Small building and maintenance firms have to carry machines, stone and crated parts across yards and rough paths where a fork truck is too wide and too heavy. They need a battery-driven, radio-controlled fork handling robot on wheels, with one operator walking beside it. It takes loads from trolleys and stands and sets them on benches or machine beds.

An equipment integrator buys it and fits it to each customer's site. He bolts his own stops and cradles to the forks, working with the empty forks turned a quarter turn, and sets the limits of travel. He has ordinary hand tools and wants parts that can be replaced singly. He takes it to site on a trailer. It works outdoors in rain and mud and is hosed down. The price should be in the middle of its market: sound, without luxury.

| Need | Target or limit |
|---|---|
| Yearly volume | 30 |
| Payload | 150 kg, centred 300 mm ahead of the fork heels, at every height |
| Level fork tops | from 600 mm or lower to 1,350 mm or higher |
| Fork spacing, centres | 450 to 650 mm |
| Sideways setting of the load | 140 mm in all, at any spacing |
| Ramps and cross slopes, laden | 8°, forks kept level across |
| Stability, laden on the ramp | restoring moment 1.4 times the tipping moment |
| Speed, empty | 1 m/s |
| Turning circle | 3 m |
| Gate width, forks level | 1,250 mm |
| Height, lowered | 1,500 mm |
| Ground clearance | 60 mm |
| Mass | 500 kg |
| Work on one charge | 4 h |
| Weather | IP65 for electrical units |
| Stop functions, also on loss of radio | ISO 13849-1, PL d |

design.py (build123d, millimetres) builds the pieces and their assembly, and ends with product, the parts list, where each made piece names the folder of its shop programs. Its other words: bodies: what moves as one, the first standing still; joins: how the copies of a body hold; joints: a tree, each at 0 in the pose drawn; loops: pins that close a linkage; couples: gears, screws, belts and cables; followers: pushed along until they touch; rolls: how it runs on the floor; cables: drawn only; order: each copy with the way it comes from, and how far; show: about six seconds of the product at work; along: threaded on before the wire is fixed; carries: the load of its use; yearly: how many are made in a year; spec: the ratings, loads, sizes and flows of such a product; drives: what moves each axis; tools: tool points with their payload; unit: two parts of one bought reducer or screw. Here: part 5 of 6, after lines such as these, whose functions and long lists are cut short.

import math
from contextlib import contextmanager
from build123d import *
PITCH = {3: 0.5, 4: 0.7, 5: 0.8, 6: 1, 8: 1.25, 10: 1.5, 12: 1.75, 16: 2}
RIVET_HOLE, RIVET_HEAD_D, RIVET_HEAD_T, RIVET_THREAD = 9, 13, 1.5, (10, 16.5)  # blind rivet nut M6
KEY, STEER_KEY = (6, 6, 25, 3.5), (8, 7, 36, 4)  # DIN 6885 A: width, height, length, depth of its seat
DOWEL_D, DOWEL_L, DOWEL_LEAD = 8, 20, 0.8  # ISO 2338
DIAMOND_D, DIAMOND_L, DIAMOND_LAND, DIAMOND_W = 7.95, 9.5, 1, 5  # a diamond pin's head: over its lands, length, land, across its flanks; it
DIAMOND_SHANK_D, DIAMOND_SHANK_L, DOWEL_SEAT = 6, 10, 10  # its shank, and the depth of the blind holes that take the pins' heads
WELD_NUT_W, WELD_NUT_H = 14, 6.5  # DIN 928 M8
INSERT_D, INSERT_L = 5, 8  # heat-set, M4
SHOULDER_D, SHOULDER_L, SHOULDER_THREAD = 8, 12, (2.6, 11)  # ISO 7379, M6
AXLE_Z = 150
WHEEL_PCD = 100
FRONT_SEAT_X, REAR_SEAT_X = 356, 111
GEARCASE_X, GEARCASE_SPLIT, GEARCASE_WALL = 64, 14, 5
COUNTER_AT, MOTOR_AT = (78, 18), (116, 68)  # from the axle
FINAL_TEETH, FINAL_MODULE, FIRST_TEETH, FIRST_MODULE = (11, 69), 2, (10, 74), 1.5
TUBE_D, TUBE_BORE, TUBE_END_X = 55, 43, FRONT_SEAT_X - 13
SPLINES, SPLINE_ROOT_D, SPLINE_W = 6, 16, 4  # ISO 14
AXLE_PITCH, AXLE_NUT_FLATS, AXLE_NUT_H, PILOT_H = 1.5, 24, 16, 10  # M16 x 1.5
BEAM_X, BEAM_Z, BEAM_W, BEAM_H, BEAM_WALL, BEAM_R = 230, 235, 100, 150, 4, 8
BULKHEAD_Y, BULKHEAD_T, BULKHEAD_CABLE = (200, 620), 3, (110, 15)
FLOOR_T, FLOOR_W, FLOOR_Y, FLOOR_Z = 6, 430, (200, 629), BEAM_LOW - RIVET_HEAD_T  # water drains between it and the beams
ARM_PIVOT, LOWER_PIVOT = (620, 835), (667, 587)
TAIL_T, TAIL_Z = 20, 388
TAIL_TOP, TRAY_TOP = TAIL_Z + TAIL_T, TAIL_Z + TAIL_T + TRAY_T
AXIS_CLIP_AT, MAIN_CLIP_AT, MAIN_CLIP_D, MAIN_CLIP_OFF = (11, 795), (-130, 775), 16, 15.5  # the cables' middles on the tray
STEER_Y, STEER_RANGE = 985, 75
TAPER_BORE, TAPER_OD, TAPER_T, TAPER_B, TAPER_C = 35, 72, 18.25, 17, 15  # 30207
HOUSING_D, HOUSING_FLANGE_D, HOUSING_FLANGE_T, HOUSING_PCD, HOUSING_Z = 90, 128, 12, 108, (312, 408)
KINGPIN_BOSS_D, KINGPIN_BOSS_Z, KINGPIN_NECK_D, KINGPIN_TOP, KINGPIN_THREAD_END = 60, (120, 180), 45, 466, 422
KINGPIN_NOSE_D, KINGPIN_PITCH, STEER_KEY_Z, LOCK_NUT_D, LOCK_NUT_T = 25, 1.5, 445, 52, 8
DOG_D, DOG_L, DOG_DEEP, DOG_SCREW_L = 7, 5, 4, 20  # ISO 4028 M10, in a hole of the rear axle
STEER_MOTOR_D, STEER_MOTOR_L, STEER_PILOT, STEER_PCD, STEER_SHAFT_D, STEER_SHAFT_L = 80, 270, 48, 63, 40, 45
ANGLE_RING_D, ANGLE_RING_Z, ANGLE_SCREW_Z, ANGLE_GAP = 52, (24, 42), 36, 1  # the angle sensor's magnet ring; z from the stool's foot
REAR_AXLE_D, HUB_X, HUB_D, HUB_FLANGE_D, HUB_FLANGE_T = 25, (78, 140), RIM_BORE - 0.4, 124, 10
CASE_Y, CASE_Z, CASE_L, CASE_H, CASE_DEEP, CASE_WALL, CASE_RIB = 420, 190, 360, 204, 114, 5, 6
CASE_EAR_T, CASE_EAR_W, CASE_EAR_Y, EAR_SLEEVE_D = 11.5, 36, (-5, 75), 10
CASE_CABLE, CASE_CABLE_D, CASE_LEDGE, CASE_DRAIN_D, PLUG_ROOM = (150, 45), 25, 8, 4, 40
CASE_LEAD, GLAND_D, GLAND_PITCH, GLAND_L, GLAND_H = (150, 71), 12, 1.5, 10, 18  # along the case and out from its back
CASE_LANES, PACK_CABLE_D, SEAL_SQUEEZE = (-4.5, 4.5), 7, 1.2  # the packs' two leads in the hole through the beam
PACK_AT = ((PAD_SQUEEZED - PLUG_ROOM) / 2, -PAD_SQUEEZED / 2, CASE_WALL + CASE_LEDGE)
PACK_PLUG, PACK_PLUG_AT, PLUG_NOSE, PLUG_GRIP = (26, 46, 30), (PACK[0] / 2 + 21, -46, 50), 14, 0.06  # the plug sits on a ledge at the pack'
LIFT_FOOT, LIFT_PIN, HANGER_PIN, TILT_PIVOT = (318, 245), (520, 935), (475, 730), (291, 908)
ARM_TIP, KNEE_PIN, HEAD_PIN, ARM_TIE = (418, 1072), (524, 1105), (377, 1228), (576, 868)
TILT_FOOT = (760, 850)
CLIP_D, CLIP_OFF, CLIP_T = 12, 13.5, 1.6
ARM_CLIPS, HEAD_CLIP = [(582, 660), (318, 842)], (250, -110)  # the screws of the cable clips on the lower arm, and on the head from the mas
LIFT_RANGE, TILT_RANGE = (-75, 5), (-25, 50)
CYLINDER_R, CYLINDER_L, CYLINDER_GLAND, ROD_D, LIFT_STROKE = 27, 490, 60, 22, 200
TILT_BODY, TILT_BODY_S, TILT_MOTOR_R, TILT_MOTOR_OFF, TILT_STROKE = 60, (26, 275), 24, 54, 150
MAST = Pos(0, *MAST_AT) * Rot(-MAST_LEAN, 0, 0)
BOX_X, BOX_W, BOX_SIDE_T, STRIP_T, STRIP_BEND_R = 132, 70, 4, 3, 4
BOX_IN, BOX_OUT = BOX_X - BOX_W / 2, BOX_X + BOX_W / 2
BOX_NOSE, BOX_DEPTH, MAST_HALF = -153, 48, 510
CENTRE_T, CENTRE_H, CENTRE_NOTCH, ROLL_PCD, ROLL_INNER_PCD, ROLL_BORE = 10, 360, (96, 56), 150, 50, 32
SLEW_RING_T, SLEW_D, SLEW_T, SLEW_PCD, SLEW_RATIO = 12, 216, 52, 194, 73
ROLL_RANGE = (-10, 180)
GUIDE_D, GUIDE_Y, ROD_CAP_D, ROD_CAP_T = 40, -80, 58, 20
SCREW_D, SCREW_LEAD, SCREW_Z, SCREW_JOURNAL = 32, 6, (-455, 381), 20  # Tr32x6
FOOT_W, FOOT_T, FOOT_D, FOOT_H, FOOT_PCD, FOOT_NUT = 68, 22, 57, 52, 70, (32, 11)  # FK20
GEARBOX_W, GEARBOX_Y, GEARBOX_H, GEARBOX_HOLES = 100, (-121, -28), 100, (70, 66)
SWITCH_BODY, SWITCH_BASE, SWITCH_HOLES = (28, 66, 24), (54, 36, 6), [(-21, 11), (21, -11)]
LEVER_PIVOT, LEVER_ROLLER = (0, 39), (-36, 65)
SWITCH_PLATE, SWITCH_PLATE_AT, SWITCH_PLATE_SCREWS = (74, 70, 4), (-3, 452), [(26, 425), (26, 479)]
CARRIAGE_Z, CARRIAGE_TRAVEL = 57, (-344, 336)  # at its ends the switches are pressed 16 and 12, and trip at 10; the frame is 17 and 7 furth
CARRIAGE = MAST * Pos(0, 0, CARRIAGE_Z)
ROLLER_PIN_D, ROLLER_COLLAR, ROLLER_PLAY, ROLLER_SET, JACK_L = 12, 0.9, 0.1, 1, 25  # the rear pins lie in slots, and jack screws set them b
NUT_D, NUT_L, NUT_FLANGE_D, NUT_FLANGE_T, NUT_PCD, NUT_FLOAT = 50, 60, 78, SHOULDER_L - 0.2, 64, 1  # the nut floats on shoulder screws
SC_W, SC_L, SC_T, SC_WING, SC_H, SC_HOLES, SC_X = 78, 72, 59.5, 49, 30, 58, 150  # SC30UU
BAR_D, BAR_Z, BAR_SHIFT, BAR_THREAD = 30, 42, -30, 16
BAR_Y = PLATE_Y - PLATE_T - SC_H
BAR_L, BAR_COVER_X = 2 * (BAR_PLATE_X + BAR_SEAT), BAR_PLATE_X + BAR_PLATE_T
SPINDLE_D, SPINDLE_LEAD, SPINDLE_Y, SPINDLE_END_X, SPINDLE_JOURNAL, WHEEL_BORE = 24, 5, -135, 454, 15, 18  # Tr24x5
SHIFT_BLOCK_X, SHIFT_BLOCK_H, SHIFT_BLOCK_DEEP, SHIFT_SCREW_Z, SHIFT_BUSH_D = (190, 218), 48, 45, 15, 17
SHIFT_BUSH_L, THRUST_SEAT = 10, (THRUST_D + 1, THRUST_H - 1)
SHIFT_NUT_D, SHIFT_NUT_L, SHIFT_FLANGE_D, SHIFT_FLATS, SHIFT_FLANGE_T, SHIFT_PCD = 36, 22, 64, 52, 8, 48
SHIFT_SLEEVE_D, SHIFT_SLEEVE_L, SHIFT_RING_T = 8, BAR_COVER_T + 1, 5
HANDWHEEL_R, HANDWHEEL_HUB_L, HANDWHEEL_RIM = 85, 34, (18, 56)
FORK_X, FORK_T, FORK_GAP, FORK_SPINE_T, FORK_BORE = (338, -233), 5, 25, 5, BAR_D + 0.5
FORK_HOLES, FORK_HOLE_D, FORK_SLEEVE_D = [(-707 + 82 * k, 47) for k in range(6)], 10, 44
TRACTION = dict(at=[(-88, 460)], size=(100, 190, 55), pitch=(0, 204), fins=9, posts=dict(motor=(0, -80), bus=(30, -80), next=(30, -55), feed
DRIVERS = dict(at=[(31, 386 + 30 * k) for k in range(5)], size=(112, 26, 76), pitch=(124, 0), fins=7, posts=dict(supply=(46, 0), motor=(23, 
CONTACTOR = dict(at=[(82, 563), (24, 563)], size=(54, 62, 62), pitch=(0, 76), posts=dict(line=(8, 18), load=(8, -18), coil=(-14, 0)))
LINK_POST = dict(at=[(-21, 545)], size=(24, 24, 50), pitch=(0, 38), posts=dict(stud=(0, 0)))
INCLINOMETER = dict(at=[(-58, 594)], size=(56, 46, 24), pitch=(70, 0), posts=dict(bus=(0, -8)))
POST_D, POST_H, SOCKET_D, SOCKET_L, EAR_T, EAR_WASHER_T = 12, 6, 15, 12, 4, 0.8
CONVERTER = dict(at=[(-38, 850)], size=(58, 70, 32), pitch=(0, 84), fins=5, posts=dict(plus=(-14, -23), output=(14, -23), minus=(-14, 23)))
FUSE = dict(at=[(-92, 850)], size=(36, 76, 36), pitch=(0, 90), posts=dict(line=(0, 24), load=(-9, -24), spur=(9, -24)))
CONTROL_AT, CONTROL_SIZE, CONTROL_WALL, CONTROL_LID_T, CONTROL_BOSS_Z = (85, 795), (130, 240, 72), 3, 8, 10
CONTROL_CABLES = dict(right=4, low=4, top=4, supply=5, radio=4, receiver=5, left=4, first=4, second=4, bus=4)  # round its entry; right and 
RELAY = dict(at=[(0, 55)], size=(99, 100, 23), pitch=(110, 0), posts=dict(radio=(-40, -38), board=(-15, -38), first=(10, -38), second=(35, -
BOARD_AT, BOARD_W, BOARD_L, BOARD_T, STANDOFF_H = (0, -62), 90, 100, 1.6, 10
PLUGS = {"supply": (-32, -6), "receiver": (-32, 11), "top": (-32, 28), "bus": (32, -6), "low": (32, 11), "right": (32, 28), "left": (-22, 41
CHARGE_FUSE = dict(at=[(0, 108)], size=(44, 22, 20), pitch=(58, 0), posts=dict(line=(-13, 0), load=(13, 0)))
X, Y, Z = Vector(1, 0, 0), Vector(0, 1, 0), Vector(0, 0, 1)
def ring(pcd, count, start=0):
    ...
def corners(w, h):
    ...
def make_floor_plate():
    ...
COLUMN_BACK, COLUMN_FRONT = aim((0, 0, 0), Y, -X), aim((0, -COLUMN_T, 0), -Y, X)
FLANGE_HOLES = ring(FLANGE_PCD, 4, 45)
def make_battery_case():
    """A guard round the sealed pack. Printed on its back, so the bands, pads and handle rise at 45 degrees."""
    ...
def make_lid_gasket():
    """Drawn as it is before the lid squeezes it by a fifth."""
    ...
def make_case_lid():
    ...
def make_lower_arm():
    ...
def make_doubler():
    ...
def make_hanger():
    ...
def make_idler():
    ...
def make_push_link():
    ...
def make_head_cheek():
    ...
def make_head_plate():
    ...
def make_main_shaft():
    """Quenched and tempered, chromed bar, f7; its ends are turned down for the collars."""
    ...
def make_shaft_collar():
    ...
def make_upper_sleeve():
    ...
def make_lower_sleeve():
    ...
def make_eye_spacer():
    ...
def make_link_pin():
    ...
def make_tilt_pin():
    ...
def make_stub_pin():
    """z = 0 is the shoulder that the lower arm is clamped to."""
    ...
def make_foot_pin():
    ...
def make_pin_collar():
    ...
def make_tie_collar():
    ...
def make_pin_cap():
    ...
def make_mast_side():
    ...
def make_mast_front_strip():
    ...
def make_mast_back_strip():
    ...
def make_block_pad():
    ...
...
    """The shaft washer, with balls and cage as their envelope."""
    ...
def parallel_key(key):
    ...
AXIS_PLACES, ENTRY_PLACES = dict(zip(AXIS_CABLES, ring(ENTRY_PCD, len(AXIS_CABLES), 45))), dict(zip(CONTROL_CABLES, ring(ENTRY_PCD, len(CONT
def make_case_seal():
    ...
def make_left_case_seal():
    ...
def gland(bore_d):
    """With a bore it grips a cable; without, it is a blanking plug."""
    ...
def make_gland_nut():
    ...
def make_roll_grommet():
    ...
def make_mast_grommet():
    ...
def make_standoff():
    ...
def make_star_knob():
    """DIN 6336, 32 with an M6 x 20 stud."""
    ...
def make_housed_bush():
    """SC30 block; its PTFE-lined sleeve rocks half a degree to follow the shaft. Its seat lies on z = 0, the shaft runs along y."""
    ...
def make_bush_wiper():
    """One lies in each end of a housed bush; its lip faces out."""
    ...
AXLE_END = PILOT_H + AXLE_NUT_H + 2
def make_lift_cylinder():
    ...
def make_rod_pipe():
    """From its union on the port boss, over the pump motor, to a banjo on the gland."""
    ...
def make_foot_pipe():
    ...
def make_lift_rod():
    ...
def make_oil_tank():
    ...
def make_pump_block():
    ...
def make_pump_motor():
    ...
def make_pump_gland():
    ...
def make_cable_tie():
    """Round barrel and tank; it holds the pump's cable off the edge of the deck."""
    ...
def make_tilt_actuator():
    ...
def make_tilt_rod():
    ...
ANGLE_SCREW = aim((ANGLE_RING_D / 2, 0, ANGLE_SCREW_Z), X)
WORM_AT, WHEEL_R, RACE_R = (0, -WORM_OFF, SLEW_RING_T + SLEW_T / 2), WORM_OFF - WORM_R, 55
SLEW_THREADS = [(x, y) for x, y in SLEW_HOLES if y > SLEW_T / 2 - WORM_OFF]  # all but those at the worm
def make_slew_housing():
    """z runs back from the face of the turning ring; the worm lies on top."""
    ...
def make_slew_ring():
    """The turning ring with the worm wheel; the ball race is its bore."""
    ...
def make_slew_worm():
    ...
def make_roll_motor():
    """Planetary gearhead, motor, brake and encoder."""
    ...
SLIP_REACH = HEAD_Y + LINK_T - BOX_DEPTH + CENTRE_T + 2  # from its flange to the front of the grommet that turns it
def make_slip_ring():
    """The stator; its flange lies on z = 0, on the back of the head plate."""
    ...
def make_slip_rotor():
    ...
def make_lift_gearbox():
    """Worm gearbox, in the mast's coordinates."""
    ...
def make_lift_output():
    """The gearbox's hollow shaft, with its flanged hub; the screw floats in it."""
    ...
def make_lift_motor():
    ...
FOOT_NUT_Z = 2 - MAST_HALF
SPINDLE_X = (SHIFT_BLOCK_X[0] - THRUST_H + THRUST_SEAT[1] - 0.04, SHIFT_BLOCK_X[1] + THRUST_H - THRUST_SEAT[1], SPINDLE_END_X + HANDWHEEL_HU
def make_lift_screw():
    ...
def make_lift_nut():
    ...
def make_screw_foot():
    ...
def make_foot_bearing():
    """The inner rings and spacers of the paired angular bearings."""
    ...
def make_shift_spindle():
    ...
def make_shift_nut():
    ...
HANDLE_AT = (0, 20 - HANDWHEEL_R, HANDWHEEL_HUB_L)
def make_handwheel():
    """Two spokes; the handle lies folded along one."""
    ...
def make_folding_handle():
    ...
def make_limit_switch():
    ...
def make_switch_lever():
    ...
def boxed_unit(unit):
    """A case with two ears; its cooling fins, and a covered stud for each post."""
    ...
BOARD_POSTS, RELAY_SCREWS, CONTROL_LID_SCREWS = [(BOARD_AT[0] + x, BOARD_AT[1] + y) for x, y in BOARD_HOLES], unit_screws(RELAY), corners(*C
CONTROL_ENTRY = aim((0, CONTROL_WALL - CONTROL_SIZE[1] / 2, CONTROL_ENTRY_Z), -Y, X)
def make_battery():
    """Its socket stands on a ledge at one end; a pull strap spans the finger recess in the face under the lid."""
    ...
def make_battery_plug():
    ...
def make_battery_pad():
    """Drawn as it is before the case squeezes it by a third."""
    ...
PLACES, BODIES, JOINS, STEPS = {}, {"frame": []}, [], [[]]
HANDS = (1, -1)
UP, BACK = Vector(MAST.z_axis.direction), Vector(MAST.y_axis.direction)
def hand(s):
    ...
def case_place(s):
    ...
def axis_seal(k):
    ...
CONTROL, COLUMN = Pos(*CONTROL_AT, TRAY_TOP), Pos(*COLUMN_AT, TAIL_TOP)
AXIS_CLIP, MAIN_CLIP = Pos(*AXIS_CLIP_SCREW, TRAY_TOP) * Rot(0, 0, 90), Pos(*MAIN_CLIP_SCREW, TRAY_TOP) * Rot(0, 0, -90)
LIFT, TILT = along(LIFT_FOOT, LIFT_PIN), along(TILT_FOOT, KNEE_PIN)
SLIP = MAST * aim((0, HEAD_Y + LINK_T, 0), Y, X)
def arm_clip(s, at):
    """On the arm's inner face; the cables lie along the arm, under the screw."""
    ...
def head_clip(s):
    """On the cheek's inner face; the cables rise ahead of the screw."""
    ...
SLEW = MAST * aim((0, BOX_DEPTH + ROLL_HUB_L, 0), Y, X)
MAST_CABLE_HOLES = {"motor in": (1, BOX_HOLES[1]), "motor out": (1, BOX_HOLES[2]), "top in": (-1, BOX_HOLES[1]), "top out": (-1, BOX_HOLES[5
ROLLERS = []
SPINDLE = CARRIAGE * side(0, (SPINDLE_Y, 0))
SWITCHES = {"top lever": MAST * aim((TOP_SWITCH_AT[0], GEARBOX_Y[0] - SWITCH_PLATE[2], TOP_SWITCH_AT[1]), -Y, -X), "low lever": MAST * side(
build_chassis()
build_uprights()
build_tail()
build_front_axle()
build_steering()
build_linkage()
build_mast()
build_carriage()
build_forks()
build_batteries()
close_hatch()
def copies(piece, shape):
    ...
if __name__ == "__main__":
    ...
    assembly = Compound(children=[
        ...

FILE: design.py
        *copies("Link pin", make_link_pin()),  # Link pin
        *copies("Eye spacer", make_eye_spacer()),  # Eye spacer
        *copies("Lift cylinder", make_lift_cylinder()),  # Lift cylinder
        *copies("Oil tank", make_oil_tank()),  # Oil tank
        *copies("Pump block", make_pump_block()),  # Pump block
        *copies("Pump motor", make_pump_motor()),  # Pump motor
        *copies("Pump gland", make_pump_gland()),  # Pump gland
        *copies("Rod pipe", make_rod_pipe()),  # Rod pipe
        *copies("Foot pipe", make_foot_pipe()),  # Foot pipe
        *copies("Lift rod", make_lift_rod()),  # Lift rod
        *copies("Tilt actuator", make_tilt_actuator()),  # Tilt actuator
        *copies("Tilt rod", make_tilt_rod()),  # Tilt rod
        *copies("Tie collar", make_tie_collar()),  # Tie collar
        *copies("Pin cap", make_pin_cap()),  # Pin cap
        *copies("Push link", make_push_link()),  # Push link
        *copies("Idler", make_idler()),  # Idler
        *copies("Hanger", make_hanger()),  # Hanger
        *copies("Stub pin", make_stub_pin()),  # Stub pin
        *copies("Pin collar", make_pin_collar()),  # Pin collar
        *copies("Head cheek", make_head_cheek()),  # Head cheek
        *copies("Head plate", make_head_plate()),  # Head plate
        *copies("Dowel", make_dowel()),  # Dowel
        *copies("Diamond pin", make_diamond_pin()),  # Diamond pin
        *copies("Slip ring", make_slip_ring()),  # Slip ring
        *copies("Slip rotor", make_slip_rotor()),  # Slip rotor
        *copies("Sunk screw M6x25", sunk_screw(25)),  # Sunk screw M6x25
        *copies("Tilt pin", make_tilt_pin()),  # Tilt pin
        *copies("Lower arm", make_lower_arm()),  # Lower arm
        *copies("Doubler", make_doubler()),  # Doubler
        *copies("Button screw M6x18", button_screw(6, 18)),  # Button screw M6x18
        *copies("Upper sleeve", make_upper_sleeve()),  # Upper sleeve
        *copies("Main shaft", make_main_shaft()),  # Main shaft
        *copies("Shaft collar", make_shaft_collar()),  # Shaft collar
        *copies("Set screw M8x12", set_screw(8, 12)),  # Set screw M8x12
        *copies("Lower sleeve", make_lower_sleeve()),  # Lower sleeve
        *copies("Cable tie", make_cable_tie()),  # Cable tie
        *copies("Foot pin", make_foot_pin()),  # Foot pin
        *copies("Large washer M10", plain_ring(30, 10.5, 2.5)),  # Large washer M10
        *copies("Slew housing", make_slew_housing()),  # Slew housing
        *copies("Roll motor", make_roll_motor()),  # Roll motor
        *copies("Slew worm", make_slew_worm()),  # Slew worm
        *copies("Slew ring", make_slew_ring()),  # Slew ring
        *copies("Cap screw M8x25", cap_screw(8, 25)),  # Cap screw M8x25
        *copies("Mast side", make_mast_side()),  # Mast side
        *copies("Mast front strip", make_mast_front_strip()),  # Mast front strip
        *copies("Mast back strip", make_mast_back_strip()),  # Mast back strip
        *copies("Block pad", make_block_pad()),  # Block pad
        *copies("Centre plate", make_centre_plate()),  # Centre plate
        *copies("Top plate", make_top_plate()),  # Top plate
        *copies("Box cap", make_box_cap()),  # Box cap
        *copies("Bottom plate", make_bottom_plate()),  # Bottom plate
        *copies("Mast grommet", make_mast_grommet()),  # Mast grommet
        *copies("Side block", make_side_block()),  # Side block
        *copies("Cap screw M6x50", cap_screw(6, 50)),  # Cap screw M6x50
        *copies("Button screw M8x12", button_screw(8, 12)),  # Button screw M8x12
        *copies("Roll grommet", make_roll_grommet()),  # Roll grommet
        *copies("Roll hub", make_roll_hub()),  # Roll hub
        *copies("Button screw M5x20", button_screw(5, 20)),  # Button screw M5x20
        *copies("Cap screw M8x70", cap_screw(8, 70)),  # Cap screw M8x70
        *copies("Carriage plate", make_carriage_plate()),  # Carriage plate
        *copies("Roller cheek", make_roller_cheek()),  # Roller cheek
        *copies("Button screw M6x25", button_screw(6, 25)),  # Button screw M6x25
        *copies("Housed bush", make_housed_bush()),  # Housed bush
        *copies("Bush wiper", make_bush_wiper()),  # Bush wiper
        *copies("Roller", make_roller()),  # Roller
        *copies("Bearing 6202 outer", outer_ring(6202)),  # Bearing 6202 outer
        *copies("Bearing 6202 inner", inner_ring(6202)),  # Bearing 6202 inner
        *copies("Roller pin", make_roller_pin()),  # Roller pin
        *copies("Roller bush", make_roller_bush()),  # Roller bush
        *copies("Set screw M6x25", set_screw(6, JACK_L)),  # Set screw M6x25
        *copies("Button screw M6x12", button_screw(6, 12)),  # Button screw M6x12
        *copies("Large washer M8", plain_ring(24, 8.4, 2)),  # Large washer M8
        *copies("Button screw M8x16", button_screw(8, 16)),  # Button screw M8x16
        *copies("Nut block", make_nut_block()),  # Nut block
        *copies("Lift nut", make_lift_nut()),  # Lift nut
        *copies("Lift screw", make_lift_screw()),  # Lift screw
        *copies("Shoulder screw", make_shoulder_screw()),  # Shoulder screw
        *copies("Screw foot", make_screw_foot()),  # Screw foot
        *copies("Foot bearing", make_foot_bearing()),  # Foot bearing
        *copies("Foot nut", lock_nut(FOOT_NUT[0], SCREW_JOURNAL, FOOT_NUT[1])),  # Foot nut
        *copies("Key", parallel_key(KEY)),  # Key
        *copies("Lift gearbox", make_lift_gearbox()),  # Lift gearbox
        *copies("Lift motor", make_lift_motor()),  # Lift motor
        *copies("Lift output", make_lift_output()),  # Lift output
        *copies("Cap screw M6x30", cap_screw(6, 30)),  # Cap screw M6x30
        *copies("Guide rod", make_guide_rod()),  # Guide rod
        *copies("Rod cap", make_rod_cap()),  # Rod cap
        *copies("Cap screw M12x30", cap_screw(12, 30)),  # Cap screw M12x30
        *copies("Switch plate", make_switch_plate()),  # Switch plate
        *copies("Cap screw M5x12", cap_screw(5, 12)),  # Cap screw M5x12
        *copies("Limit switch", make_limit_switch()),  # Limit switch
        *copies("Switch lever", make_switch_lever()),  # Switch lever
        *copies("Cap screw M4x12", cap_screw(4, 12)),  # Cap screw M4x12
        *copies("Spindle block", make_spindle_block()),  # Spindle block
        *copies("Thrust washer", make_thrust_washer()),  # Thrust washer
        *copies("Thrust race", make_thrust_race()),  # Thrust race
        *copies("Spindle bush", plain_ring(SHIFT_BUSH_D, SPINDLE_JOURNAL + 0.05, SHIFT_BUSH_L)),  # Spindle bush
        *copies("Shift spindle", make_shift_spindle()),  # Shift spindle
        *copies("Cross shaft", make_cross_shaft()),  # Cross shaft
        *copies("Fork cheek", make_fork_cheek()),  # Fork cheek
        *copies("Fork sleeve", make_fork_sleeve()),  # Fork sleeve
        *copies("Fork spine", make_fork_spine()),  # Fork spine
        *copies("Star knob", make_star_knob()),  # Star knob
        *copies("Shaft plate", make_shaft_plate()),  # Shaft plate
        *copies("Nut plate", make_nut_plate()),  # Nut plate
        *copies("Cap screw M16x45", cap_screw(BAR_THREAD, 45)),  # Cap screw M16x45
        *copies("Dome nut M6", dome_nut(6)),  # Dome nut M6
        *copies("End cover", make_end_cover()),  # End cover
        *copies("Shift nut", make_shift_nut()),  # Shift nut
        *copies("Nut sleeve", plain_ring(SHIFT_SLEEVE_D, 5.3, SHIFT_SLEEVE_L)),  # Nut sleeve
        *copies("Nut ring", make_nut_ring()),  # Nut ring
        *copies("Cap screw M5x20", cap_screw(5, 20)),  # Cap screw M5x20
        *copies("Handwheel", make_handwheel()),  # Handwheel
        *copies("Folding handle", make_folding_handle()),  # Folding handle
        *copies("Floor plate", make_floor_plate()),  # Floor plate
        *copies("Traction controller", boxed_unit(TRACTION)),  # Traction controller
        *copies("Motor driver", boxed_unit(DRIVERS)),  # Motor driver
        *copies("Converter", boxed_unit(CONVERTER)),  # Converter
        *copies("Contactor", boxed_unit(CONTACTOR)),  # Contactor
        *copies("Link post", boxed_unit(LINK_POST)),  # Link post
        *copies("Inclinometer", boxed_unit(INCLINOMETER)),  # Inclinometer
        *copies("Cap screw M4x10", cap_screw(4, 10)),  # Cap screw M4x10
        *copies("Fuse holder", boxed_unit(FUSE)),  # Fuse holder
        *copies("Standoff", make_standoff()),  # Standoff
        *copies("Control board", make_control_board()),  # Control board
        *copies("Cap screw M3x6", cap_screw(3, 6)),  # Cap screw M3x6
        *copies("Battery case", make_battery_case()),  # Battery case
        *copies("Insert", make_insert()),  # Insert
        *copies("Case gland", gland(CONTROL_CABLES["right"])),  # Case gland
        *copies("Case plug", gland(0)),  # Case plug
        *copies("Gland nut", make_gland_nut()),  # Gland nut
        *copies("Case seal", make_case_seal()),  # Case seal
        *copies("Left case seal", make_left_case_seal()),  # Left case seal
        *copies("Ear sleeve", plain_ring(EAR_SLEEVE_D, 6.4, CASE_EAR_T - RIVET_HEAD_T)),  # Ear sleeve
        *copies("Large washer M6", plain_ring(18, 6.4, 1.6)),  # Large washer M6
        *copies("Button screw M6x30", button_screw(6, 30)),  # Button screw M6x30
        *copies("Battery", make_battery()),  # Battery
        *copies("Battery pad", make_battery_pad()),  # Battery pad
        *copies("Battery plug", make_battery_plug()),  # Battery plug
        *copies("Lid gasket", make_lid_gasket()),  # Lid gasket
        *copies("Case lid", make_case_lid()),  # Case lid
        *copies("Lid screw", cap_screw(4, 16)),  # Lid screw
    ])


# ================================================================ the product
def spot(place, point=(0, 0, 0)):
    return [round(v, 3) for v in (place * Pos(*point)).position]


def hinge(name, on, moves, at, axis=X, **more):
    return {"name": name, "type": "hinge", "on": on, "moves": moves, "at": list(at), "axis": list(axis), **more}


def slide(name, on, moves, at, axis, **more):
    return {"name": name, "type": "slide", "on": on, "moves": moves, "at": list(at), "axis": list(axis), **more}


def made(piece, material, finish):
    return {piece: {"folder": piece.lower().replace(" ", "_"), "material": material, "finish": finish}}


def bought(name, parts):
    """The parts of one unit: piece: (material, finish, grams, threads)."""
    return {piece: {"bought": name, "material": material, "finish": finish, "grams": grams, **({"threads": threads[0]} if threads else {})} for piece, (material, finish, grams, *threads) in parts.items()}


def thread(d, start, end, male=False, pitch=None):
    return {"male": male, "d": d, "pitch": pitch or PITCH[d], "from": list(start), "to": list(end)}


def tapped(d, points, z0, z1):
    return [thread(d, (x, y, z0), (x, y, z1)) for x, y in points]


S235, S355, ALLOY, SHAFTING, TURNING, LIGHT = "mild steel S235", "structural steel S355", "alloy steel 42CrMo4", "hardened shaft steel", "free-cutting steel 11SMnPb30", "aluminium 6061-T6"
BLACK, GREY, RED, BRONZE, NAVY, ZINC = "#26282e paint", "#3d434d paint", "#d5261d paint", "#8a6a42 paint", "#1d2740 paint", "zinc steel"
MADE = [
    (S235, BLACK, ["Deck strip", "Gusset strip", "Beam end", "Cylinder lug", "Bulkhead", "Deck", "Outer gusset right", "Outer gusset left", "Inner gusset right", "Inner gusset left",
                   "Tail floor", "Counterweight", "Switch column", "Switch plate", "Tube flange", "Axle fin", "Axle bracket"]),
    (S355, BLACK, ["Side beam right", "Side beam left", "Cross tube", "Axle tube", "Kingpin housing", "Rear hub", "Fork cheek", "Fork spine", "Fork sleeve", "Shaft plate", "End cover", "Nut plate", "Nut ring"]),
    (S355, RED, ["Upright", "Brace"]),
    (S235, RED, ["Stiffener right", "Stiffener left"]),
    (S355, BRONZE, ["Upper arm", "Lower arm", "Doubler", "Hanger", "Idler", "Push link", "Arm hub"]),
    (LIGHT, NAVY, ["Head cheek", "Head plate"]),
    (S235, GREY, ["Mast side", "Mast front strip", "Mast back strip", "Block pad", "Centre plate", "Top plate", "Box cap", "Bottom plate"]),
    (LIGHT, GREY, ["Side block", "Roll hub", "Carriage plate", "Nut block", "Spindle block"]),
    (LIGHT, BLACK, ["Roller cheek", "Motor stool", "Floor plate", "Deck hatch", "Tail tray"]),
    (ALLOY, "blackened steel", ["Kingpin", "Stub pin", "Roller"]),
    (ALLOY, "chrome", ["Main shaft", "Cross shaft"]),  # from quenched and tempered, chromed, ground bar
    (SHAFTING, "chrome", ["Rear axle", "Tie pin", "Link pin", "Tilt pin", "Foot pin", "Roller pin", "Guide rod"]),
    (TURNING, "nickel", ["Shaft collar", "Upper sleeve", "Lower sleeve", "Eye spacer", "Pin collar", "Tie collar", "Pin cap", "Rod cap"]),
    (TURNING, "blackened steel", ["Hub spacer", "Roller bush", "End washer"]),
    ("rubber EPDM", "black rubber", ["Lid gasket"]),
    ("PETG", "#22242a plastic", ["Battery case", "Case lid"]),
    ("FR4", "green", ["Control board"]),
]
# Screws are of class 10.9. All that go into metal are set with medium threadlocker.
# The ball bearings 6202 and 6204 have a rubber seal on each side (2RS).
STANDARD = {"Cap screw": "ISO4762", "Button screw": "ISO7380", "Sunk screw": "ISO10642", "Set screw": "ISO4026", "Dome nut": "DIN1587"}
PIECES = {
    **{name: entry for material, finish, names in MADE for piece in names for name, entry in made(piece, material, finish).items()},
    **{piece: {"bought": f"{STANDARD[kind]} {piece.split()[-1]}"} for piece in PLACES if (kind := piece.rpartition(" ")[0]) in STANDARD},
    **{f"Bearing {number} {part}": {"bought": f"BEARING {number}"} for number in (6202, 6204) for part in ("outer", "inner")},
    "Lid screw": {"bought": "ISO4762 M4x16"},
    "Insert": {"bought": f"INSERT M4x{INSERT_L}"},
    "Dowel": {"bought": f"ISO2338 {DOWEL_D}x{DOWEL_L}"},
    **bought(f"stepped diamond locating pin, shank {DIAMOND_SHANK_D} m6, head {DIAMOND_D}, hardened and ground", {"Diamond pin": ("steel", "ground steel", 4)}),
    **bought("dog point set screw M10 x 20, ISO 4028, 45H", {"Dog screw": ("steel", "blackened steel", 8, [thread(10, (0, 0, 0), Z * (DOG_L - DOG_SCREW_L), True)])}),
    **bought("shoulder screw 8 x 12, M6, ISO 7379, 12.9", {"Shoulder screw": ("steel", "blackened steel", 12, [thread(6, Z * -SHOULDER_THREAD[0], Z * -SHOULDER_THREAD[1], True)])}),
    **bought("square weld nut M8, DIN 928", {"Weld nut": ("mild steel", BLACK, 7, [thread(8, (0, 0, 0), Z * WELD_NUT_H)])}),
    **bought("plain washer ISO7089 M4, 9 x 0.8, zinc steel", {"Washer M4": ("steel", ZINC, 0.3)}),
    **bought("large or penny washer ISO7093 M10, 30 x 2.5, zinc steel", {"Large washer M10": ("steel", ZINC, 12)}),
    **bought("large or penny washer ISO7093 M8, 24 x 2, zinc steel", {"Large washer M8": ("steel", ZINC, 6)}),
    **bought("large or penny washer ISO7093 M6, 18 x 1.6, zinc steel", {"Large washer M6": ("steel", ZINC, 3)}),
    **bought("steel spacer sleeve 6.4 x 10 x 10", {"Ear sleeve": ("steel", ZINC, 3.6)}),
    **bought("steel spacer sleeve 5.3 x 8 x 7", {"Nut sleeve": ("steel", ZINC, 1.5)}),
    **bought("blind rivet nut M6, flat head, sheet 3-5.5, steel", {"Rivet nut": ("zinc steel", ZINC, 4.7, [thread(6, Z * -RIVET_THREAD[0], Z * -RIVET_THREAD[1])])}),
    **bought("bore circlip DIN 472 47 x 1.75, groove 49.5 x 1.85", {"Bore circlip": ("spring steel", "blackened spring steel", 6.5)}),
    **bought("self-locking flange nut M16x1.5, DIN 6926", {"Axle nut": ("steel", ZINC, 42, [thread(SPLINE_ROOT_D, (0, 0, 0), Z * (AXLE_NUT_H - 4), pitch=AXLE_PITCH)])}),
    **bought("parallel key 8 x 7 x 36, DIN 6885 A", {"Steering key": ("steel C45", "bright steel", 15)}),
    **bought("parallel key 6 x 6 x 25, DIN 6885 A", {"Key": ("steel C45", "bright steel", 7)}),
    **bought("flanged composite bush 25 x 28 x 11.5, flange 35", {"Flanged bush": ("mild steel strip with sintered bronze and PTFE lining", "tin-plated steel", 15)}),
    **bought("wrapped composite bush 15 x 17 x 10", {"Spindle bush": ("mild steel strip with sintered bronze and PTFE lining", "tin-plated steel", 4)}),
    **bought("thrust ball bearing 51102, 15 x 28 x 9, 10 kN", {"Thrust washer": ("bearing steel 100Cr6", "ground steel", 9), "Thrust race": ("bearing steel 100Cr6", "ground steel", 15)}),
    **bought("flanged composite bush 30 x 34 x 16, flange 42", {"Hub bush": ("mild steel strip with sintered bronze and PTFE lining", "tin-plated steel", 32)}),
    **bought("wrapped composite bush 30 x 34 x 20", {"Wrapped bush": ("mild steel strip with sintered bronze and PTFE lining", "tin-plated steel", 31)}),
    **bought("tapered roller bearing, bore 35, outside 72, width 18.25, rollers drawn as one", {"Taper cup": ("bearing steel 100Cr6", "ground steel", 106), "Taper cone": ("bearing steel 100Cr6", "ground steel", 214)}),
    **bought("radial lip seal, NBR, for a 45 shaft in a 72 bore, 8 wide", {"Kingpin seal": ("rubber NBR", "black rubber", 25)}),
    **bought("self-locking bearing nut M35x1.5, KM7 size", {"Kingpin nut": ("steel", "blackened steel", 55, [thread(TAPER_BORE, (0, 0, 0), (0, 0, LOCK_NUT_T), pitch=1.5)])}),
    **bought("self-locking bearing nut M20x1", {"Foot nut": ("steel", "blackened steel", 40, [thread(SCREW_JOURNAL, (0, 0, 0), (0, 0, FOOT_NUT[1]), pitch=1)])}),
    **bought("rubber grommet for a 40 mm hole, 40 x 32, 3 mm panel", {"Grommet": ("rubber", "black rubber", 6)}),
    **bought("blind rubber grommet for a 40 mm hole, 3 mm panel", {"Blind grommet": ("rubber", "black rubber", 11)}),
    **bought("rubber grommet for a 25 mm hole, bore 20, 4 mm panel", {"Beam grommet": ("rubber", "black rubber", 3)}),
    **bought("rubber grommet for a 14 mm hole, bore 9, 4 mm panel", {"Mast grommet": ("rubber", "black rubber", 1)}),
    **bought("rubber grommet for a 32 mm hole, bore 27, 10 mm panel", {"Roll grommet": ("rubber", "black rubber", 5)}),
    **bought("split cable entry grommet for a 40 mm hole, four cables of 6 to 8, 3 mm panel", {"Bulkhead seal": ("rubber EPDM", "black rubber", 10)}),
    **bought("split cable entry grommet for a 40 mm hole, ten cables of 4 to 5, 3 mm panel, IP65", {"Entry seal": ("rubber EPDM", "black rubber", 10)}),
    **bought("split cable entry grommet for a 25 mm hole, two cables of 7, 9 mm panel", {"Case seal": ("rubber EPDM", "black rubber", 7)}),
    **bought("split cable entry grommet for a 25 mm hole, two cables of 7 and one of 4, 9 mm panel", {"Left case seal": ("rubber EPDM", "black rubber", 7)}),
    **bought("cable gland M12x1.5 for a 4 mm cable, IP68", {"Case gland": ("PA6", "black plastic", 4, [thread(GLAND_D, (0, 0, 0), Z * -GLAND_L, True, GLAND_PITCH)])}),
    **bought("blanking plug M12x1.5, IP68", {"Case plug": ("PA6", "black plastic", 2, [thread(GLAND_D, (0, 0, 0), Z * -GLAND_L, True, GLAND_PITCH)])}),
    **bought("lock nut for a cable gland, M12x1.5", {"Gland nut": ("PA6", "black plastic", 0.5, [thread(GLAND_D, (0, 0, 0), Z * 4, pitch=GLAND_PITCH)])}),
    **bought("self-adhesive foam strip 80 x 20 x 6, EPDM, faced with PTFE slip film", {"Battery pad": ("foam", "black foam", 1.5)}),
    **bought("rubber-lined cable clip for a 12 mm bundle, M5", {"Cable clip": ("steel", "black rubber", 6)}),
    **bought("rubber-lined cable clip for a 16 mm bundle, M5", {"Main clip": ("steel", "black rubber", 8)}),
    **bought("black UV-proof nylon cable tie, 370 long, 4.8 wide", {"Cable tie": ("PA6", "black plastic", 2.6)}),
    **bought("brass board spacer M3, 10 high, with a 6 mm stud", {"Standoff": ("brass", "brass", 2, [thread(3, (0, 0, 0), (0, 0, -6), True), thread(3, (0, 0, STANDOFF_H), (0, 0, STANDOFF_H - 7))])}),
    **bought("star knob 32, M6x20 stud with brass tip, DIN 6336", {"Star knob": ("zinc steel", "black plastic", 16, [thread(6, (0, 0, 0), (0, 0, -20), True)])}),
    **bought("housed linear plain bush 30, block 78 x 72 x 59.5, self-aligning PTFE-lined sleeve, two wipers, 14 kN", {
        "Housed bush": ("aluminium", "aluminium", 950, tapped(8, corners(SC_HOLES, SC_HOLES), 0, 18)), "Bush wiper": ("rubber NBR", "black rubber", 4)}),
    **bought("solid rubber wheel 300 x 98 with block tread on a steel rim, 4 holes on 100, 400 kg", {"Tyre": ("rubber", "#4c4a44 rubber", 4300), "Rim": ("steel", BLACK, 2100)}),

    **bought("transaxle gearbox 46.4:1 with differential and lip seals, brushless motor 48 V 1.6 kW 3500 rpm, IP65, Hall sensors and spring-applied brake, 200 N m at the axle", {
        "Gearcase left": ("aluminium", GREY, 1100, tapped(8, FLANGE_HOLES, -GEARCASE_X, 15 - GEARCASE_X)), "Gearcase right": ("aluminium", GREY, 1000, tapped(8, FLANGE_HOLES, GEARCASE_X, GEARCASE_X - 15)),
        "Drive motor": ("aluminium", "aluminium", 2700), "Drive motor cover": ("aluminium", "#2f7fe0 paint", 900), "Drive rotor": ("steel", "bright steel", 1400),
        "Countershaft": ("steel", "bright steel", 900), "Differential": ("steel", "grey steel", 2300), "Side gear": ("steel", "bright steel", 150),
        "Gearbox bearing": ("bearing steel", "ground steel", 45), "Differential bearing": ("bearing steel", "ground steel", 80), "Axle seal": ("rubber NBR", "black rubber", 7)}),
    **bought("hardened half shaft 20, splined at both ends, M16x1.5", {"Half shaft": ("steel", "blackened steel", 880, [thread(SPLINE_ROOT_D, Z * (PILOT_H - 3), Z * AXLE_END, True, AXLE_PITCH)])}),
    **bought("splined hub, 4 x M10 on 100", {"Front hub": ("steel", BLACK, 1150, tapped(10, ring(WHEEL_PCD, 4, 45), 0, -HUB_FLANGE_T))}),
    **bought("electro-hydraulic cylinder actuator 48 V 300 W, IP65, 15 kN, 8 mm/s, stroke 200, with load-holding valves, stroke sensor and pressure sensor", {
        "Lift cylinder": ("steel", BLACK, 4200), "Lift rod": ("steel", "chrome", 1200), "Oil tank": ("aluminium", BLACK, 600), "Pump block": ("aluminium", "aluminium", 500), "Pump motor": ("steel", BLACK, 2200),
        "Rod pipe": ("steel", ZINC, 70), "Foot pipe": ("steel", ZINC, 11), "Pump gland": ("PA6", "#e6e4dc plastic", 3)}),
    **bought("electric linear actuator 48 V 250 W, IP65, 10 kN, 8 mm/s, stroke 150, self-locking, with spring-applied brake, end switches, potentiometer and load cell, output 0.5 to 4.5 V", {"Tilt actuator": ("aluminium", BLACK, 3300), "Tilt rod": ("stainless steel", "bright steel", 800)}),
    **bought("planetary gear motor 48 V 150 W, IP65, 120 N m, 5 rpm, with brake, absolute encoder and a keyed hollow shaft 25 that slips at 230 N m", {"Steering motor": ("steel", BLACK, 5400, tapped(6, ring(STEER_PCD, 6), 0, 14)), "Steering shaft": ("steel", "bright steel", 550)}),
    **bought("magnet ring for an absolute angle sensor, bore 40, outside 52, tapped for a set screw", {
        "Angle ring": ("stainless steel", "bright steel", 115, [thread(4, spot(ANGLE_SCREW), (STEER_SHAFT_D / 2, 0, ANGLE_SCREW_Z))])}),
    **bought("absolute magnetic angle sensor 5 V, flanged head, IP67, output 0.5 to 4.5 V over 180 degrees", {"Angle sensor": ("PBT-GF30", "black plastic", 25)}),
    **bought("slewing drive, self-locking worm gearbox 73:1, 900 N m at 0.67 rpm, tilting moment 2.7 kN m, with gear motor 48 V 200 W, IP65, spring-applied brake and absolute encoder", {
        "Slew housing": ("ductile iron", BLACK, 6500, tapped(8, SLEW_THREADS, SLEW_RING_T + SLEW_T, SLEW_RING_T + SLEW_T - 16)), "Slew ring": ("steel", "blackened steel", 5200, tapped(8, ring(ROLL_PCD, 8), 0, 18)),
        "Slew worm": ("steel", "bright steel", 700), "Roll motor": ("steel", BLACK, 2100)}),
    **bought("flanged slip ring 54, 2 x 20 A and 14 x 2 A, IP65", {"Slip ring": ("aluminium", "aluminium", 280), "Slip rotor": ("aluminium", "aluminium", 170)}),
    **bought("worm gearbox 7.5:1, hollow shaft 20, with motor 48 V 400 W 3000 rpm, IP65, spring-applied brake 2 N m and encoder", {
        "Lift gearbox": ("aluminium", "#cdbf9f paint", 1900, tapped(8, GEARBOX_SCREWS, MAST_HALF, MAST_HALF - 16) + [thread(5, (x, GEARBOX_Y[0], z), (x, GEARBOX_Y[0] + 10, z)) for x, z in SWITCH_PLATE_SCREWS]),
        "Lift output": ("steel", "bright steel", 800), "Lift motor": ("steel", BLACK, 3400)}),
    **bought("rolled lead screw Tr32x6 with machined ends and flanged bronze nut", {
        "Lift screw": ("steel C45", "bright steel", 4700, [thread(SCREW_D, Z * SCREW_Z[0], Z * SCREW_Z[1], True, SCREW_LEAD), thread(SCREW_JOURNAL, Z * (FOOT_NUT_Z - 1), Z * (FOOT_NUT_Z + FOOT_NUT[1] + 3), True, 1)]),
        "Lift nut": ("phosphor bronze", "bronze", 880, [thread(SCREW_D, Z * -NUT_FLANGE_T, Z * (NUT_L - NUT_FLANGE_T), pitch=SCREW_LEAD)])}),
    **bought("rolled lead screw Tr24x5 with machined ends and flanged bronze nut", {
        "Shift spindle": ("steel C45", "bright steel", 740, [thread(SPINDLE_D, Z * (SPINDLE_END_X - 207.5), Z * (SPINDLE_END_X - 7.5), True, SPINDLE_LEAD), thread(8, Z * SPINDLE_X[0], Z * (SPINDLE_X[0] + 17)), thread(8, Z * SPINDLE_X[2], Z * (SPINDLE_X[2] - 17))]),
        "Shift nut": ("phosphor bronze", "bronze", 260, [thread(SPINDLE_D, Z * -SHIFT_FLANGE_T, Z * SHIFT_NUT_L, pitch=SPINDLE_LEAD)])}),
    **bought("screw support unit FK20 with paired angular contact bearings", {"Screw foot": ("steel", "blackened steel", 950), "Foot bearing": ("bearing steel", "ground steel", 200)}),
    **bought("handwheel 170, two spokes, steel bush 18 with keyway, M8 for a handle", {"Handwheel": ("PA6-GF30", "#2b2e34 plastic", 400, tapped(8, [HANDLE_AT[:2]], HANDWHEEL_HUB_L, HANDWHEEL_HUB_L - 13))}),
    **bought("fold-away handle 20 x 90, M8 stud", {"Folding handle": ("PA6-GF30", "#2b2e34 plastic", 80, [thread(8, (0, 0, 0), (0, 0, -11), True)])}),
    **bought("limit switch with adjustable spring-return roller lever, trips at 15 degrees, 1 NC + 1 NO, 250 V 5 A, IP65", {"Limit switch": ("zinc", GREY, 125), "Switch lever": ("steel", ZINC, 15)}),
    **bought("lithium iron phosphate battery pack 24 V 40 Ah, sealed IP67, for use in series, with 100 A fuse, protection board, thermistor, status contact, socket and pull strap", {"Battery": ("ABS V0", "#2a56a8 plastic", 8800)}),
    **bought("keyed battery plug, 2 x 120 A and 2 signal contacts, IP67", {"Battery plug": ("PBT-GF30", "grey plastic", 90)}),
    **bought("brushless traction controller 48 V 100 A, sealed IP67, RS-485, with stop input, brake output and fused 48 V 40 A feed", {"Traction controller": ("aluminium", "aluminium", 1200)}),
    **bought("reversing DC motor driver 48 V 20 A, upright case, sealed IP67, RS-485, with stop input, feedback inputs and brake output", {"Motor driver": ("aluminium", "aluminium", 280)}),
    **bought("DC converter 48 V to 12 V 5 A, potted IP67", {"Converter": ("aluminium", "aluminium", 220)}),
    **bought("DC contactor 48 V 100 A, sealed, coil 12 V, with mirror contact and precharge resistor", {"Contactor": ("PBT-GF30", "black plastic", 380)}),
    **bought("insulated junction post M8, 48 V 100 A, with cap", {"Link post": ("PBT-GF30", "red plastic", 55)}),
    **bought("two-axis inclinometer 12 V, sealed IP67, RS-485", {"Inclinometer": ("aluminium", "aluminium", 130)}),
    **bought("safety relay 12 V, two channels with terminals for three stop devices, monitored reset, contactor feedback, one instant contact and two delayed by up to 3 s", {"Safety relay": ("PA6", "yellow plastic", 210)}),
    **bought("sealed enclosure 130 x 240 x 80, IP65, with bosses and three cable glands", {"Control box": ("ABS V0", "#2b2e34 plastic", 290,
        tapped(3, BOARD_POSTS, CONTROL_BOSS_Z, CONTROL_BOSS_Z - 8) + tapped(4, RELAY_SCREWS, CONTROL_BOSS_Z, CONTROL_BOSS_Z - 8) + tapped(4, CONTROL_LID_SCREWS, CONTROL_SIZE[2], CONTROL_SIZE[2] - 12))}),
    **bought("clear lid with gasket for a sealed enclosure 130 x 240", {"Control lid": ("PC V0", "clear", 130)}),
    **bought("covered fuse holder with strip fuse 80 A 58 V and a 5 A spur, IP65", {"Fuse holder": ("PBT-GF30", "black plastic", 90)}),
    **bought("battery isolator switch 48 V 200 A, sealed IP67, surface mounted", {"Isolator": ("PC", "black plastic", 190), "Isolator knob": ("PC", "red plastic", 20)}),
    **bought("charging socket 48 V 10 A, with 2 NC pilot contacts that the plug opens, screw cap, IP67, surface mounted", {"Charge socket": ("PA6", "black plastic", 90)}),
    **bought("covered fuse holder with blade fuse 15 A 58 V, IP65", {"Charge fuse": ("PBT-GF30", "black plastic", 30)}),
    **bought("safety radio receiver 12 V, PL d, in a sealed box, sold as a set with its paired hand-held transmitter, with two stop contacts that open on the transmitter's stop button or 0.5 s without link", {"Radio receiver": ("ABS", "#e6e4dc plastic", 260), "Aerial": ("ABS", "black plastic", 10)}),
    **bought("emergency stop box with cable gland, fixing holes 40 x 54, 40 mm latching head, 2 NC, and a reset button, IP65", {"Stop box": ("ABS", "grey plastic", 71), "Stop lid": ("ABS", "yellow plastic", 40), "Stop button": ("PA6", "red plastic", 28), "Reset button": ("PA6", "blue plastic", 6)}),
}
for piece in ("Button screw M10x30", "Cap screw M10x20", "Button screw M6x18", "Button screw M6x25", "Button screw M5x20", "Cap screw M6x30", "Cap screw M4x10", "Cap screw M4x12", "Cap screw M5x12", "Cap screw M5x20", "Cap screw M8x70", "Cap screw M12x30", "Lid screw"):
    PIECES[piece]["finish"] = ZINC
PIECES["Dome nut M6"]["finish"] = "blackened steel"
PIECES["Kingpin"]["threads"] = [thread(TAPER_BORE, Z * (HOUSING_Z[1] - AXLE_Z - 3), Z * (KINGPIN_THREAD_END - AXLE_Z), True, KINGPIN_PITCH)]

FINAL_RATIO, FIRST_RATIO = FINAL_TEETH[1] / FINAL_TEETH[0], FIRST_TEETH[1] / FIRST_TEETH[0]
FORK_HALF, SC_END = FORK_GAP / 2 + FORK_T, SC_X + SC_L / 2
FORK_REACH = BAR_L / 2 - 6 - FORK_HALF  # out to the screw heads of the end plates
FORK_IN = [SC_END + FORK_HALF - s * x for s, x in zip(HANDS, FORK_X)]
FORK_OUT = [FORK_REACH + s * (BAR_SHIFT - x) for s, x in zip(HANDS, FORK_X)]
SHIFT_RANGE = (FORK_IN[0], -FORK_IN[1])
JOINTS = [
    hinge("drive", "frame", "differential", (0, 0, AXLE_Z)),
    hinge("countershaft", "frame", "countershaft", (0, COUNTER_AT[0], AXLE_Z + COUNTER_AT[1])),
    hinge("drive rotor", "frame", "drive rotor", (0, MOTOR_AT[0], AXLE_Z + MOTOR_AT[1])),
    *[hinge(f"front {hand(s)} wheel", "frame", f"front {hand(s)} wheel", (s * TUBE_END_X, 0, AXLE_Z)) for s in HANDS],
    # Straight ahead and both ends of this range are read from the angle sensor, so they hold when the clutch has slipped.
    # The speed limits hold at the steered wheels: in a bend the controller slows the drive by the cosine of this angle, and steers no further until it has.
    hinge("steering", "frame", "steering", (0, STEER_Y, TAIL_Z), Z, range=[-STEER_RANGE, STEER_RANGE]),
    *[hinge(f"rear {hand(s)} wheel", "steering", f"rear {hand(s)} wheel", (s * REAR_SEAT_X, STEER_Y, AXLE_Z)) for s in HANDS],
    # The cylinder is almost closed at the low end. Level forks then lie 473 to 520 above the floor: loads are taken from a stand or trolley, not from the ground.
    hinge("arm lift", "frame", "upper arm", (0, *ARM_PIVOT), -X, range=LIFT_RANGE),
    hinge("hanger", "upper arm", "hanger", (0, *LIFT_PIN)),
    hinge("lower arm", "frame", "lower arm", (0, *LOWER_PIVOT)),
    hinge("lift cylinder", "frame", "lift cylinder", (0, *LIFT_FOOT)),
    slide("lift rod", "lift cylinder", "lift rod", spot(LIFT, Z * CYLINDER_L), LIFT.z_axis.direction),
    # The controller works out the mast's lean from both stroke sensors, holds it while the arm moves, and allows 10 degrees forward at most.
    hinge("mast tilt", "upper arm", "idler", (0, *ARM_TIP), range=TILT_RANGE),
    hinge("push link", "idler", "push link", (0, *KNEE_PIN)),
    hinge("head", "lower arm", "head", (0, *TILT_PIVOT)),
    hinge("tilt actuator", "upper arm", "tilt actuator", (0, *TILT_FOOT)),
    slide("tilt rod", "tilt actuator", "tilt rod", spot(TILT, Z * TILT_BODY_S[1]), TILT.z_axis.direction),
    # The whole range is for empty forks; laden, the controller keeps the forks within 3 degrees of level.
    # With the arm below -40 it lets the mast lean forward or roll past 10 degrees, never both, so that handwheel and forks clear the tyres and the floor.
    hinge("mast roll", "head", "mast", spot(SLEW), BACK, range=ROLL_RANGE),
    hinge("roll worm", "head", "roll worm", spot(SLEW, WORM_AT)),
    slide("carriage", "mast", "carriage", spot(CARRIAGE, Y * GUIDE_Y), UP, range=[z - CARRIAGE_Z for z in CARRIAGE_TRAVEL]),
    hinge("lift screw", "mast", "lift screw", spot(MAST, (0, GUIDE_Y, SCREW_Z[0])), UP),
    *[hinge(body, "carriage", body, spot(CARRIAGE, (s * BOX_X, *p))) for body, _, s, p in ROLLERS],
    *[hinge(lever, "mast", lever, spot(place, (*LEVER_PIVOT, SWITCH_BASE[2] + 12)), place.z_axis.direction, range=[0, 40]) for lever, place in SWITCHES.items()],
    # The shift ends where a fork meets its bushes, so its range moves with the forks' setting; it is given for the forks as set
    hinge("handwheel", "carriage", "spindle", spot(SPINDLE, Z * SHIFT_BLOCK_X[1]), range=[-mm * 360 / SPINDLE_LEAD for mm in SHIFT_RANGE[::-1]]),
    slide("side shift", "carriage", "shift frame", spot(CARRIAGE, (0, BAR_Y, 0)), X),
    *[slide(f"{hand(s)} fork", "shift frame", f"{hand(s)} fork", spot(CARRIAGE, (x, BAR_Y, -BAR_Z)), X * s, range=[low, high], after={f"{hand(s)} knob": 180}, holds_by=[f"Star knob-{k + 1}", "Cross shaft-1"])
      for k, (s, x, low, high) in enumerate(zip(HANDS, FORK_X, FORK_IN, FORK_OUT))],
    *[{**hinge(f"{hand(s)} knob", f"{hand(s)} fork", f"{hand(s)} knob", spot(CARRIAGE, (x, BAR_Y + FORK_SLEEVE_D / 2, -BAR_Z)), BACK, range=[0, 8 * 360], comes_out=True), "type": "screw", "pitch": PITCH[6]} for s, x in zip(HANDS, FORK_X)],
]


# ---------------------------------------------------------------- wiring
def on(body, frame, *points):
    """Points (x, y, z), or (x, y, z, direction), of a cable's way, given in that frame."""
    return [[body, spot(frame, p[:3]), *[[round(v, 4) for v in (frame * Pos(*way)).position - frame.position] for way in p[3:]]] for p in points]


def fixed(*points):
    return on("frame", Pos(), *points)


def post(unit, name, way, k=0, base=Pos(0, 0, FLOOR_Z)):
    (x, y), (u, v) = unit["at"][k], unit["posts"][name]
    return *spot(base, (x + u, y + v, unit["size"][2] + POST_H)), way


def fuse(name, way):
    return post(FUSE, name, way, base=Pos(0, 0, TRAY_TOP))


def converter(name, way):
    return post(CONVERTER, name, way, base=Pos(0, 0, TRAY_TOP))


def charge_fuse(name, way):
    return post(CHARGE_FUSE, name, way, base=COLUMN * COLUMN_FRONT)


def relay(name, way):
    return post(RELAY, name, way, base=CONTROL * Pos(0, 0, CONTROL_BOSS_Z))


def plug(name, way):
    return *spot(CONTROL * Pos(*BOARD_AT), (*PLUGS[name], CONTROL_BOSS_Z + STANDOFF_H + BOARD_T)), way


def into(piece, body="frame", copy=0, k=0):
    """A cable's last point, in the socket of a bought unit."""
    return on(body, PLACES[piece][copy] * SOCKETS[piece][k], (0, 0, SOCKET_L, -Z))


def out_of(piece, k=0):
    return on("frame", PLACES[piece][0] * SOCKETS[piece][k], (0, 0, SOCKET_L, Z))


def in_bulkhead(k, s, off, way):
    return s * BULKHEAD_CABLE[0] + off[0], BULKHEAD_Y[k] + BULKHEAD_T / 2, BEAM_Z + BULKHEAD_CABLE[1] + off[1], way


def backward(points):
    return [[body, at, *[[-v for v in way] for way in ways]] for body, at, *ways in points[::-1]]


def pack_plug(s, off):
    """The first point of a lead, on the plug's upper side."""
    return on("frame", case_place(s) * Pos(*PACK_AT) * Pos(*PACK_PLUG_AT), (off[0], PACK_PLUG[1] / 2, PACK_PLUG[2] / 2 + off[1], Y))


def from_pack(s, lane, up=0):
    """From the plug, up the room at the pack's end, and straight through the case's seal and both walls of the beam."""
    x, y, out_by = CASE_CABLE[0] + lane, CASE_CABLE[1] + up, 12 if up else 0
    return pack_plug(s, (lane, out_by - 6)) + on("frame", case_place(s), (x, y - 16, 52 + out_by), (x, y, CASE_WALL + 4, -Z), (x, y, -BEAM_WALL - 4, -Z), (x, y, -BEAM_W - 4, -Z))


def in_seal(name):
    return [(*spot(axis_seal(1), (*AXIS_PLACES[name], depth)), Y) for depth in (BULKHEAD_T + 4, -4)]


def in_gland(k):
    """Out of the control box."""
    return on("frame", CONTROL * SOCKETS["Control box"][k], (0, 0, -6, Z), (0, 0, SOCKET_L + 2, Z))


def in_entry(name):
    """Out of the control box."""
    return [(*spot(CONTROL * CONTROL_ENTRY, (*ENTRY_PLACES[name], depth)), -Y) for depth in (-4, CONTROL_WALL + 4)]


def in_clip(body, clip, d, lane, way):
    """lane: how far the cable lies off the clip's middle, toward the screw and away from the plate."""
    return on(body, clip, *[(s * 7 * way, lane[0] - (CLIP_OFF if d == CLIP_D else MAIN_CLIP_OFF), d / 2 + 2 + lane[1], X * way) for s in (-1, 1)])


def main_clip(*lane):
    return in_clip("frame", MAIN_CLIP, MAIN_CLIP_D, lane, -1)


def axis_clip(lane):
    return in_clip("frame", AXIS_CLIP, CLIP_D, (lane, 0), 1)


def up_the_arm(s, lane):
    """Through both clips of the lower arm, inside the hanger and ahead of the tilt pin, and through the clip on the head."""
    first, second = (in_clip("lower arm", arm_clip(s, at), CLIP_D, (lane, 0), s) for at in ARM_CLIPS)
    return (first + on("lower arm", Pos(0, lane, lane), (46 * s, 500, 676), (45 * s, 420, 722), (48 * s, 362, 782)) + second + on("lower arm", Pos(0, lane, 0), (52 * s, 262, 868), (44 * s, 228, 925))
            + in_clip("head", head_clip(s), CLIP_D, (lane, 0), s))


def from_rotor(k):
    x, y = ring(13, 3, 90)[k]
    return on("mast", SLIP, (x, y, -SLIP_REACH, -Z))


def in_mast_wall(name):
    s, at = MAST_CABLE_HOLES[name]
    way = s if name.endswith("in") else -s
    return [(s * (BOX_IN + BOX_SIDE_T / 2) + k * way * 4, *at, X * way) for k in (-1, 1)]


def arch(a, b):
    """From one post over half a circle to another."""
    (x, y, z, _), (u, v, w, _), r = a, b, math.dist(a[:2], b[:2]) / 2
    turns = [((1 - math.cos(k * math.pi / 4)) / 2, math.sin(k * math.pi / 4)) for k in (1, 2, 3)]
    return fixed(a, *[(x + (u - x) * f, y + (v - y) * f, max(z, w) + r * h) for f, h in turns], b)


def cable(d, colour, *parts):
    return {"d": d, "finish": f"{colour} rubber", "through": [point for part in parts for point in part]}


LAST_DRIVER = len(DRIVERS["at"]) - 1
# 48 V, 80 A fuse: two 24 V 40 Ah packs, each on its plug, in series over the link post; isolator, fuse, two contactors in series, traction controller (10 mm2 cores). Its 40 A feed goes on from driver to driver (2 x 4 mm2).
# The charging socket (10 A) lies across the packs ahead of the isolator, on its own 15 A fuse, so the robot charges switched off. Both poles are insulated from the frame, as on industrial trucks.
# 12 V, 5 A: converter on the fuse's spur; it feeds the control board and, from there, the safety relay with both contactors' coils, the receiver and the inclinometer.
# 5 V, 0.1 A: regulator on the control board, for its controller and watchdog, the bus, the angle sensor, the limit switches and the packs' status lines.
# Drive motor (60 A peak), its Hall sensors and its brake: traction controller, one 12 mm cable.
# Pump motor, stroke and pressure sensors (12 A): driver 1. Tilt actuator, brake, potentiometer and load cell (8 A): driver 2. Roll motor, brake and encoder (8 A): driver 3.
# Lift motor, brake and encoder (16 A): driver 4. Steering motor, brake and encoder (6 A): driver 5. Each has one cable with power and signal cores.
# One RS-485 bus, with the relay's stop line, runs from the board to the five drivers, the traction controller and the inclinometer.
# Both limit switches, each pack's status contact, the steering's angle sensor and the receiver's signal have a lead and a keyed plug of their own on the board.
# Each of the safety relay's two channels runs through a contact of the stop button, a stop contact of the receiver and a pilot contact of the charging socket; the relay watches both contactors.
# When one opens, its instant contact starts the drives' own stop ramp; 1.5 s later the contactors drop and the brakes close. The controller has no say in this, and only the reset button restarts.
# If the controller hangs, the watchdog beside it drops the contactors in 0.1 s.
# Lift motor and limit switches pass the roll joint on the slip ring. A cable of several cores is drawn as one, to one terminal
CABLES = [
    # Packs and 48 V rail
    cable(PACK_CABLE_D, "red", from_pack(-1, CASE_LANES[0]), fixed((-140, 309, 249), (-155, 420, 247), (-151, 540, 249), in_bulkhead(1, -1, (-6, 0), Y), (-120, 656, 288), (-129, 640, 397), (-134, 673, 435)),
          main_clip(-3.5, 0), fixed((-134, 900, 437), (-128, 990, 469)), into("Isolator")),
    cable(PACK_CABLE_D, "black", from_pack(-1, CASE_LANES[1]), fixed((-138, 300, 235), (-144, 420, 250), (-110, 510, 274), (-44, 540, 262), post(LINK_POST, "stud", -Z))),
    cable(PACK_CABLE_D, "red", from_pack(1, CASE_LANES[0]), fixed((128, 538, 243), (66, 530, 256), (-1, 536, 254), post(LINK_POST, "stud", -Z))),
    cable(PACK_CABLE_D, "black", from_pack(1, CASE_LANES[1]), fixed((126, 548, 255), (58, 525, 266), (-13, 521, 268), (-70, 491, 262), post(TRACTION, "minus", -Z))),
    cable(PACK_CABLE_D, "red", out_of("Isolator", 1), fixed((-94, 980, 484), (-92, 910, 498), fuse("line", -Z))),
    cable(PACK_CABLE_D, "red", fixed(post(CONTACTOR, "line", Z), (39, 599, 263), (-14, 608, 259), (-74, 587, 247), in_bulkhead(1, -1, (6, 0), Y), (-107, 656, 288), (-122, 635, 397), (-120, 675, 435)),
          main_clip(3.5, 0), fixed((-125, 822, 437), (-150, 854, 479), (-127, 851, 510), (-100, 833, 497), fuse("load", -Z))),
    cable(PACK_CABLE_D, "red", arch(post(CONTACTOR, "load", Z), post(CONTACTOR, "line", -Z, 1))),
    cable(PACK_CABLE_D, "red", fixed(post(CONTACTOR, "load", Z, 1), (13, 547, 257), (-34, 526, 252), post(TRACTION, "plus", -Z))),
    cable(8, "black", fixed(post(TRACTION, "feed", Z), (-40, 434, 276), (10, 416, 292), (62, 396, 282), post(DRIVERS, "supply", -Z))),
    *[cable(8, "black", arch(post(DRIVERS, "onward", Z, k), post(DRIVERS, "supply", -Z, k + 1))) for k in range(LAST_DRIVER)],
    # Charging socket and converter
    cable(4, "red", out_of("Isolator"), fixed((-126, 1010, 484), (-124, 1007, 506), charge_fuse("line", Y))),
    cable(4, "red", fixed(charge_fuse("load", -Y), (-97, 1005, 528), (-97, 1010, 556)), into("Charge socket")),
    cable(4, "black", fixed(converter("minus", Z), (-62, 900, 506), (-112, 990, 560)), into("Charge socket", k=1)),
    cable(4, "black", fixed(post(TRACTION, "minus", Z), (-96, 510, 248), (-108, 570, 258), in_bulkhead(1, -1, (0, 8), Y), (-115, 646, 290), (-127, 628, 398), (-130, 672, 444)),
          main_clip(0, 5.5), fixed((-141, 839, 442), (-120, 866, 470), (-72, 866, 482), converter("minus", -Z))),
    cable(4, "red", arch(fuse("spur", Z), converter("plus", -Z))),
    cable(5, "black", fixed(plug("supply", Z), (55, 723, 461), *in_entry("supply"), (62, 647, 482), (22, 664, 486), (-6, 740, 484), (-21, 808, 478), converter("output", -Z))),
    # Stop circuit
    cable(6, "black", fixed(relay("stop", Z), (70, 888, 466), (55, 888, 472, -X)), in_gland(0), fixed((-40, 906, 520), (-92, 980, 606)), into("Stop box")),
    cable(4, "red", fixed(relay("radio", Z), (47, 792, 476), (55, 719, 476), *in_entry("radio"), (50, 642, 472), (-10, 646, 462), (-62, 638, 446)), into("Radio receiver", k=1)),
    cable(4, "black", fixed(relay("pilot", Z), (90, 876, 467), (90, 890, 472, Y)), in_gland(1), fixed((62, 1032, 497), (0, 1040, 520), (-54, 1024, 536), (-94, 1020, 544)), into("Charge socket", k=2)),
    cable(5, "black", arch(plug("relay", Z), relay("board", -Z))),
    cable(4, "black", fixed(relay("first", Z), (94, 792, 473), (86, 730, 456), *in_entry("first"), (85, 647, 421), (101, 645, 290), in_bulkhead(1, 1, (-7, 0), -Y), (93, 596, 248), (76, 570, 249), post(CONTACTOR, "coil", -Z))),
    cable(4, "black", fixed(relay("second", Z), (116, 792, 473), (98, 730, 456), *in_entry("second"), (92, 647, 420), (108, 649, 284), in_bulkhead(1, 1, (0, -7), -Y), (88, 601, 240), (34, 598, 244), (14, 574, 248), post(CONTACTOR, "coil", -Z, 1))),
    # Bus and signals
    cable(4, "grey", fixed(plug("bus", Z), (110, 713, 454), *in_entry("bus"), (100, 644, 420), (110, 644, 292), in_bulkhead(1, 1, (0, 7), -Y), (81, 559, 267), (26, 519, 270), post(DRIVERS, "bus", -Z, LAST_DRIVER))),
    *[cable(4, "grey", arch(post(DRIVERS, "next", Z, k + 1), post(DRIVERS, "bus", -Z, k))) for k in range(LAST_DRIVER)],
    cable(4, "grey", arch(post(DRIVERS, "next", Z), post(TRACTION, "bus", -Z))),
    cable(4, "grey", fixed(post(TRACTION, "next", Z), (-68, 424, 240), (-73, 500, 234), (-64, 566, 226), post(INCLINOMETER, "bus", -Z))),
    cable(5, "black", fixed(plug("receiver", Z), (59, 741, 455), *in_entry("receiver"), (46, 638, 458), (-8, 638, 446)), into("Radio receiver")),
    cable(4, "black", fixed(plug("steering", Z), (107, 790, 474), (110, 850, 478)), in_gland(2), fixed((120, 985, 458), (102, 1026, 444)), into("Angle sensor")),
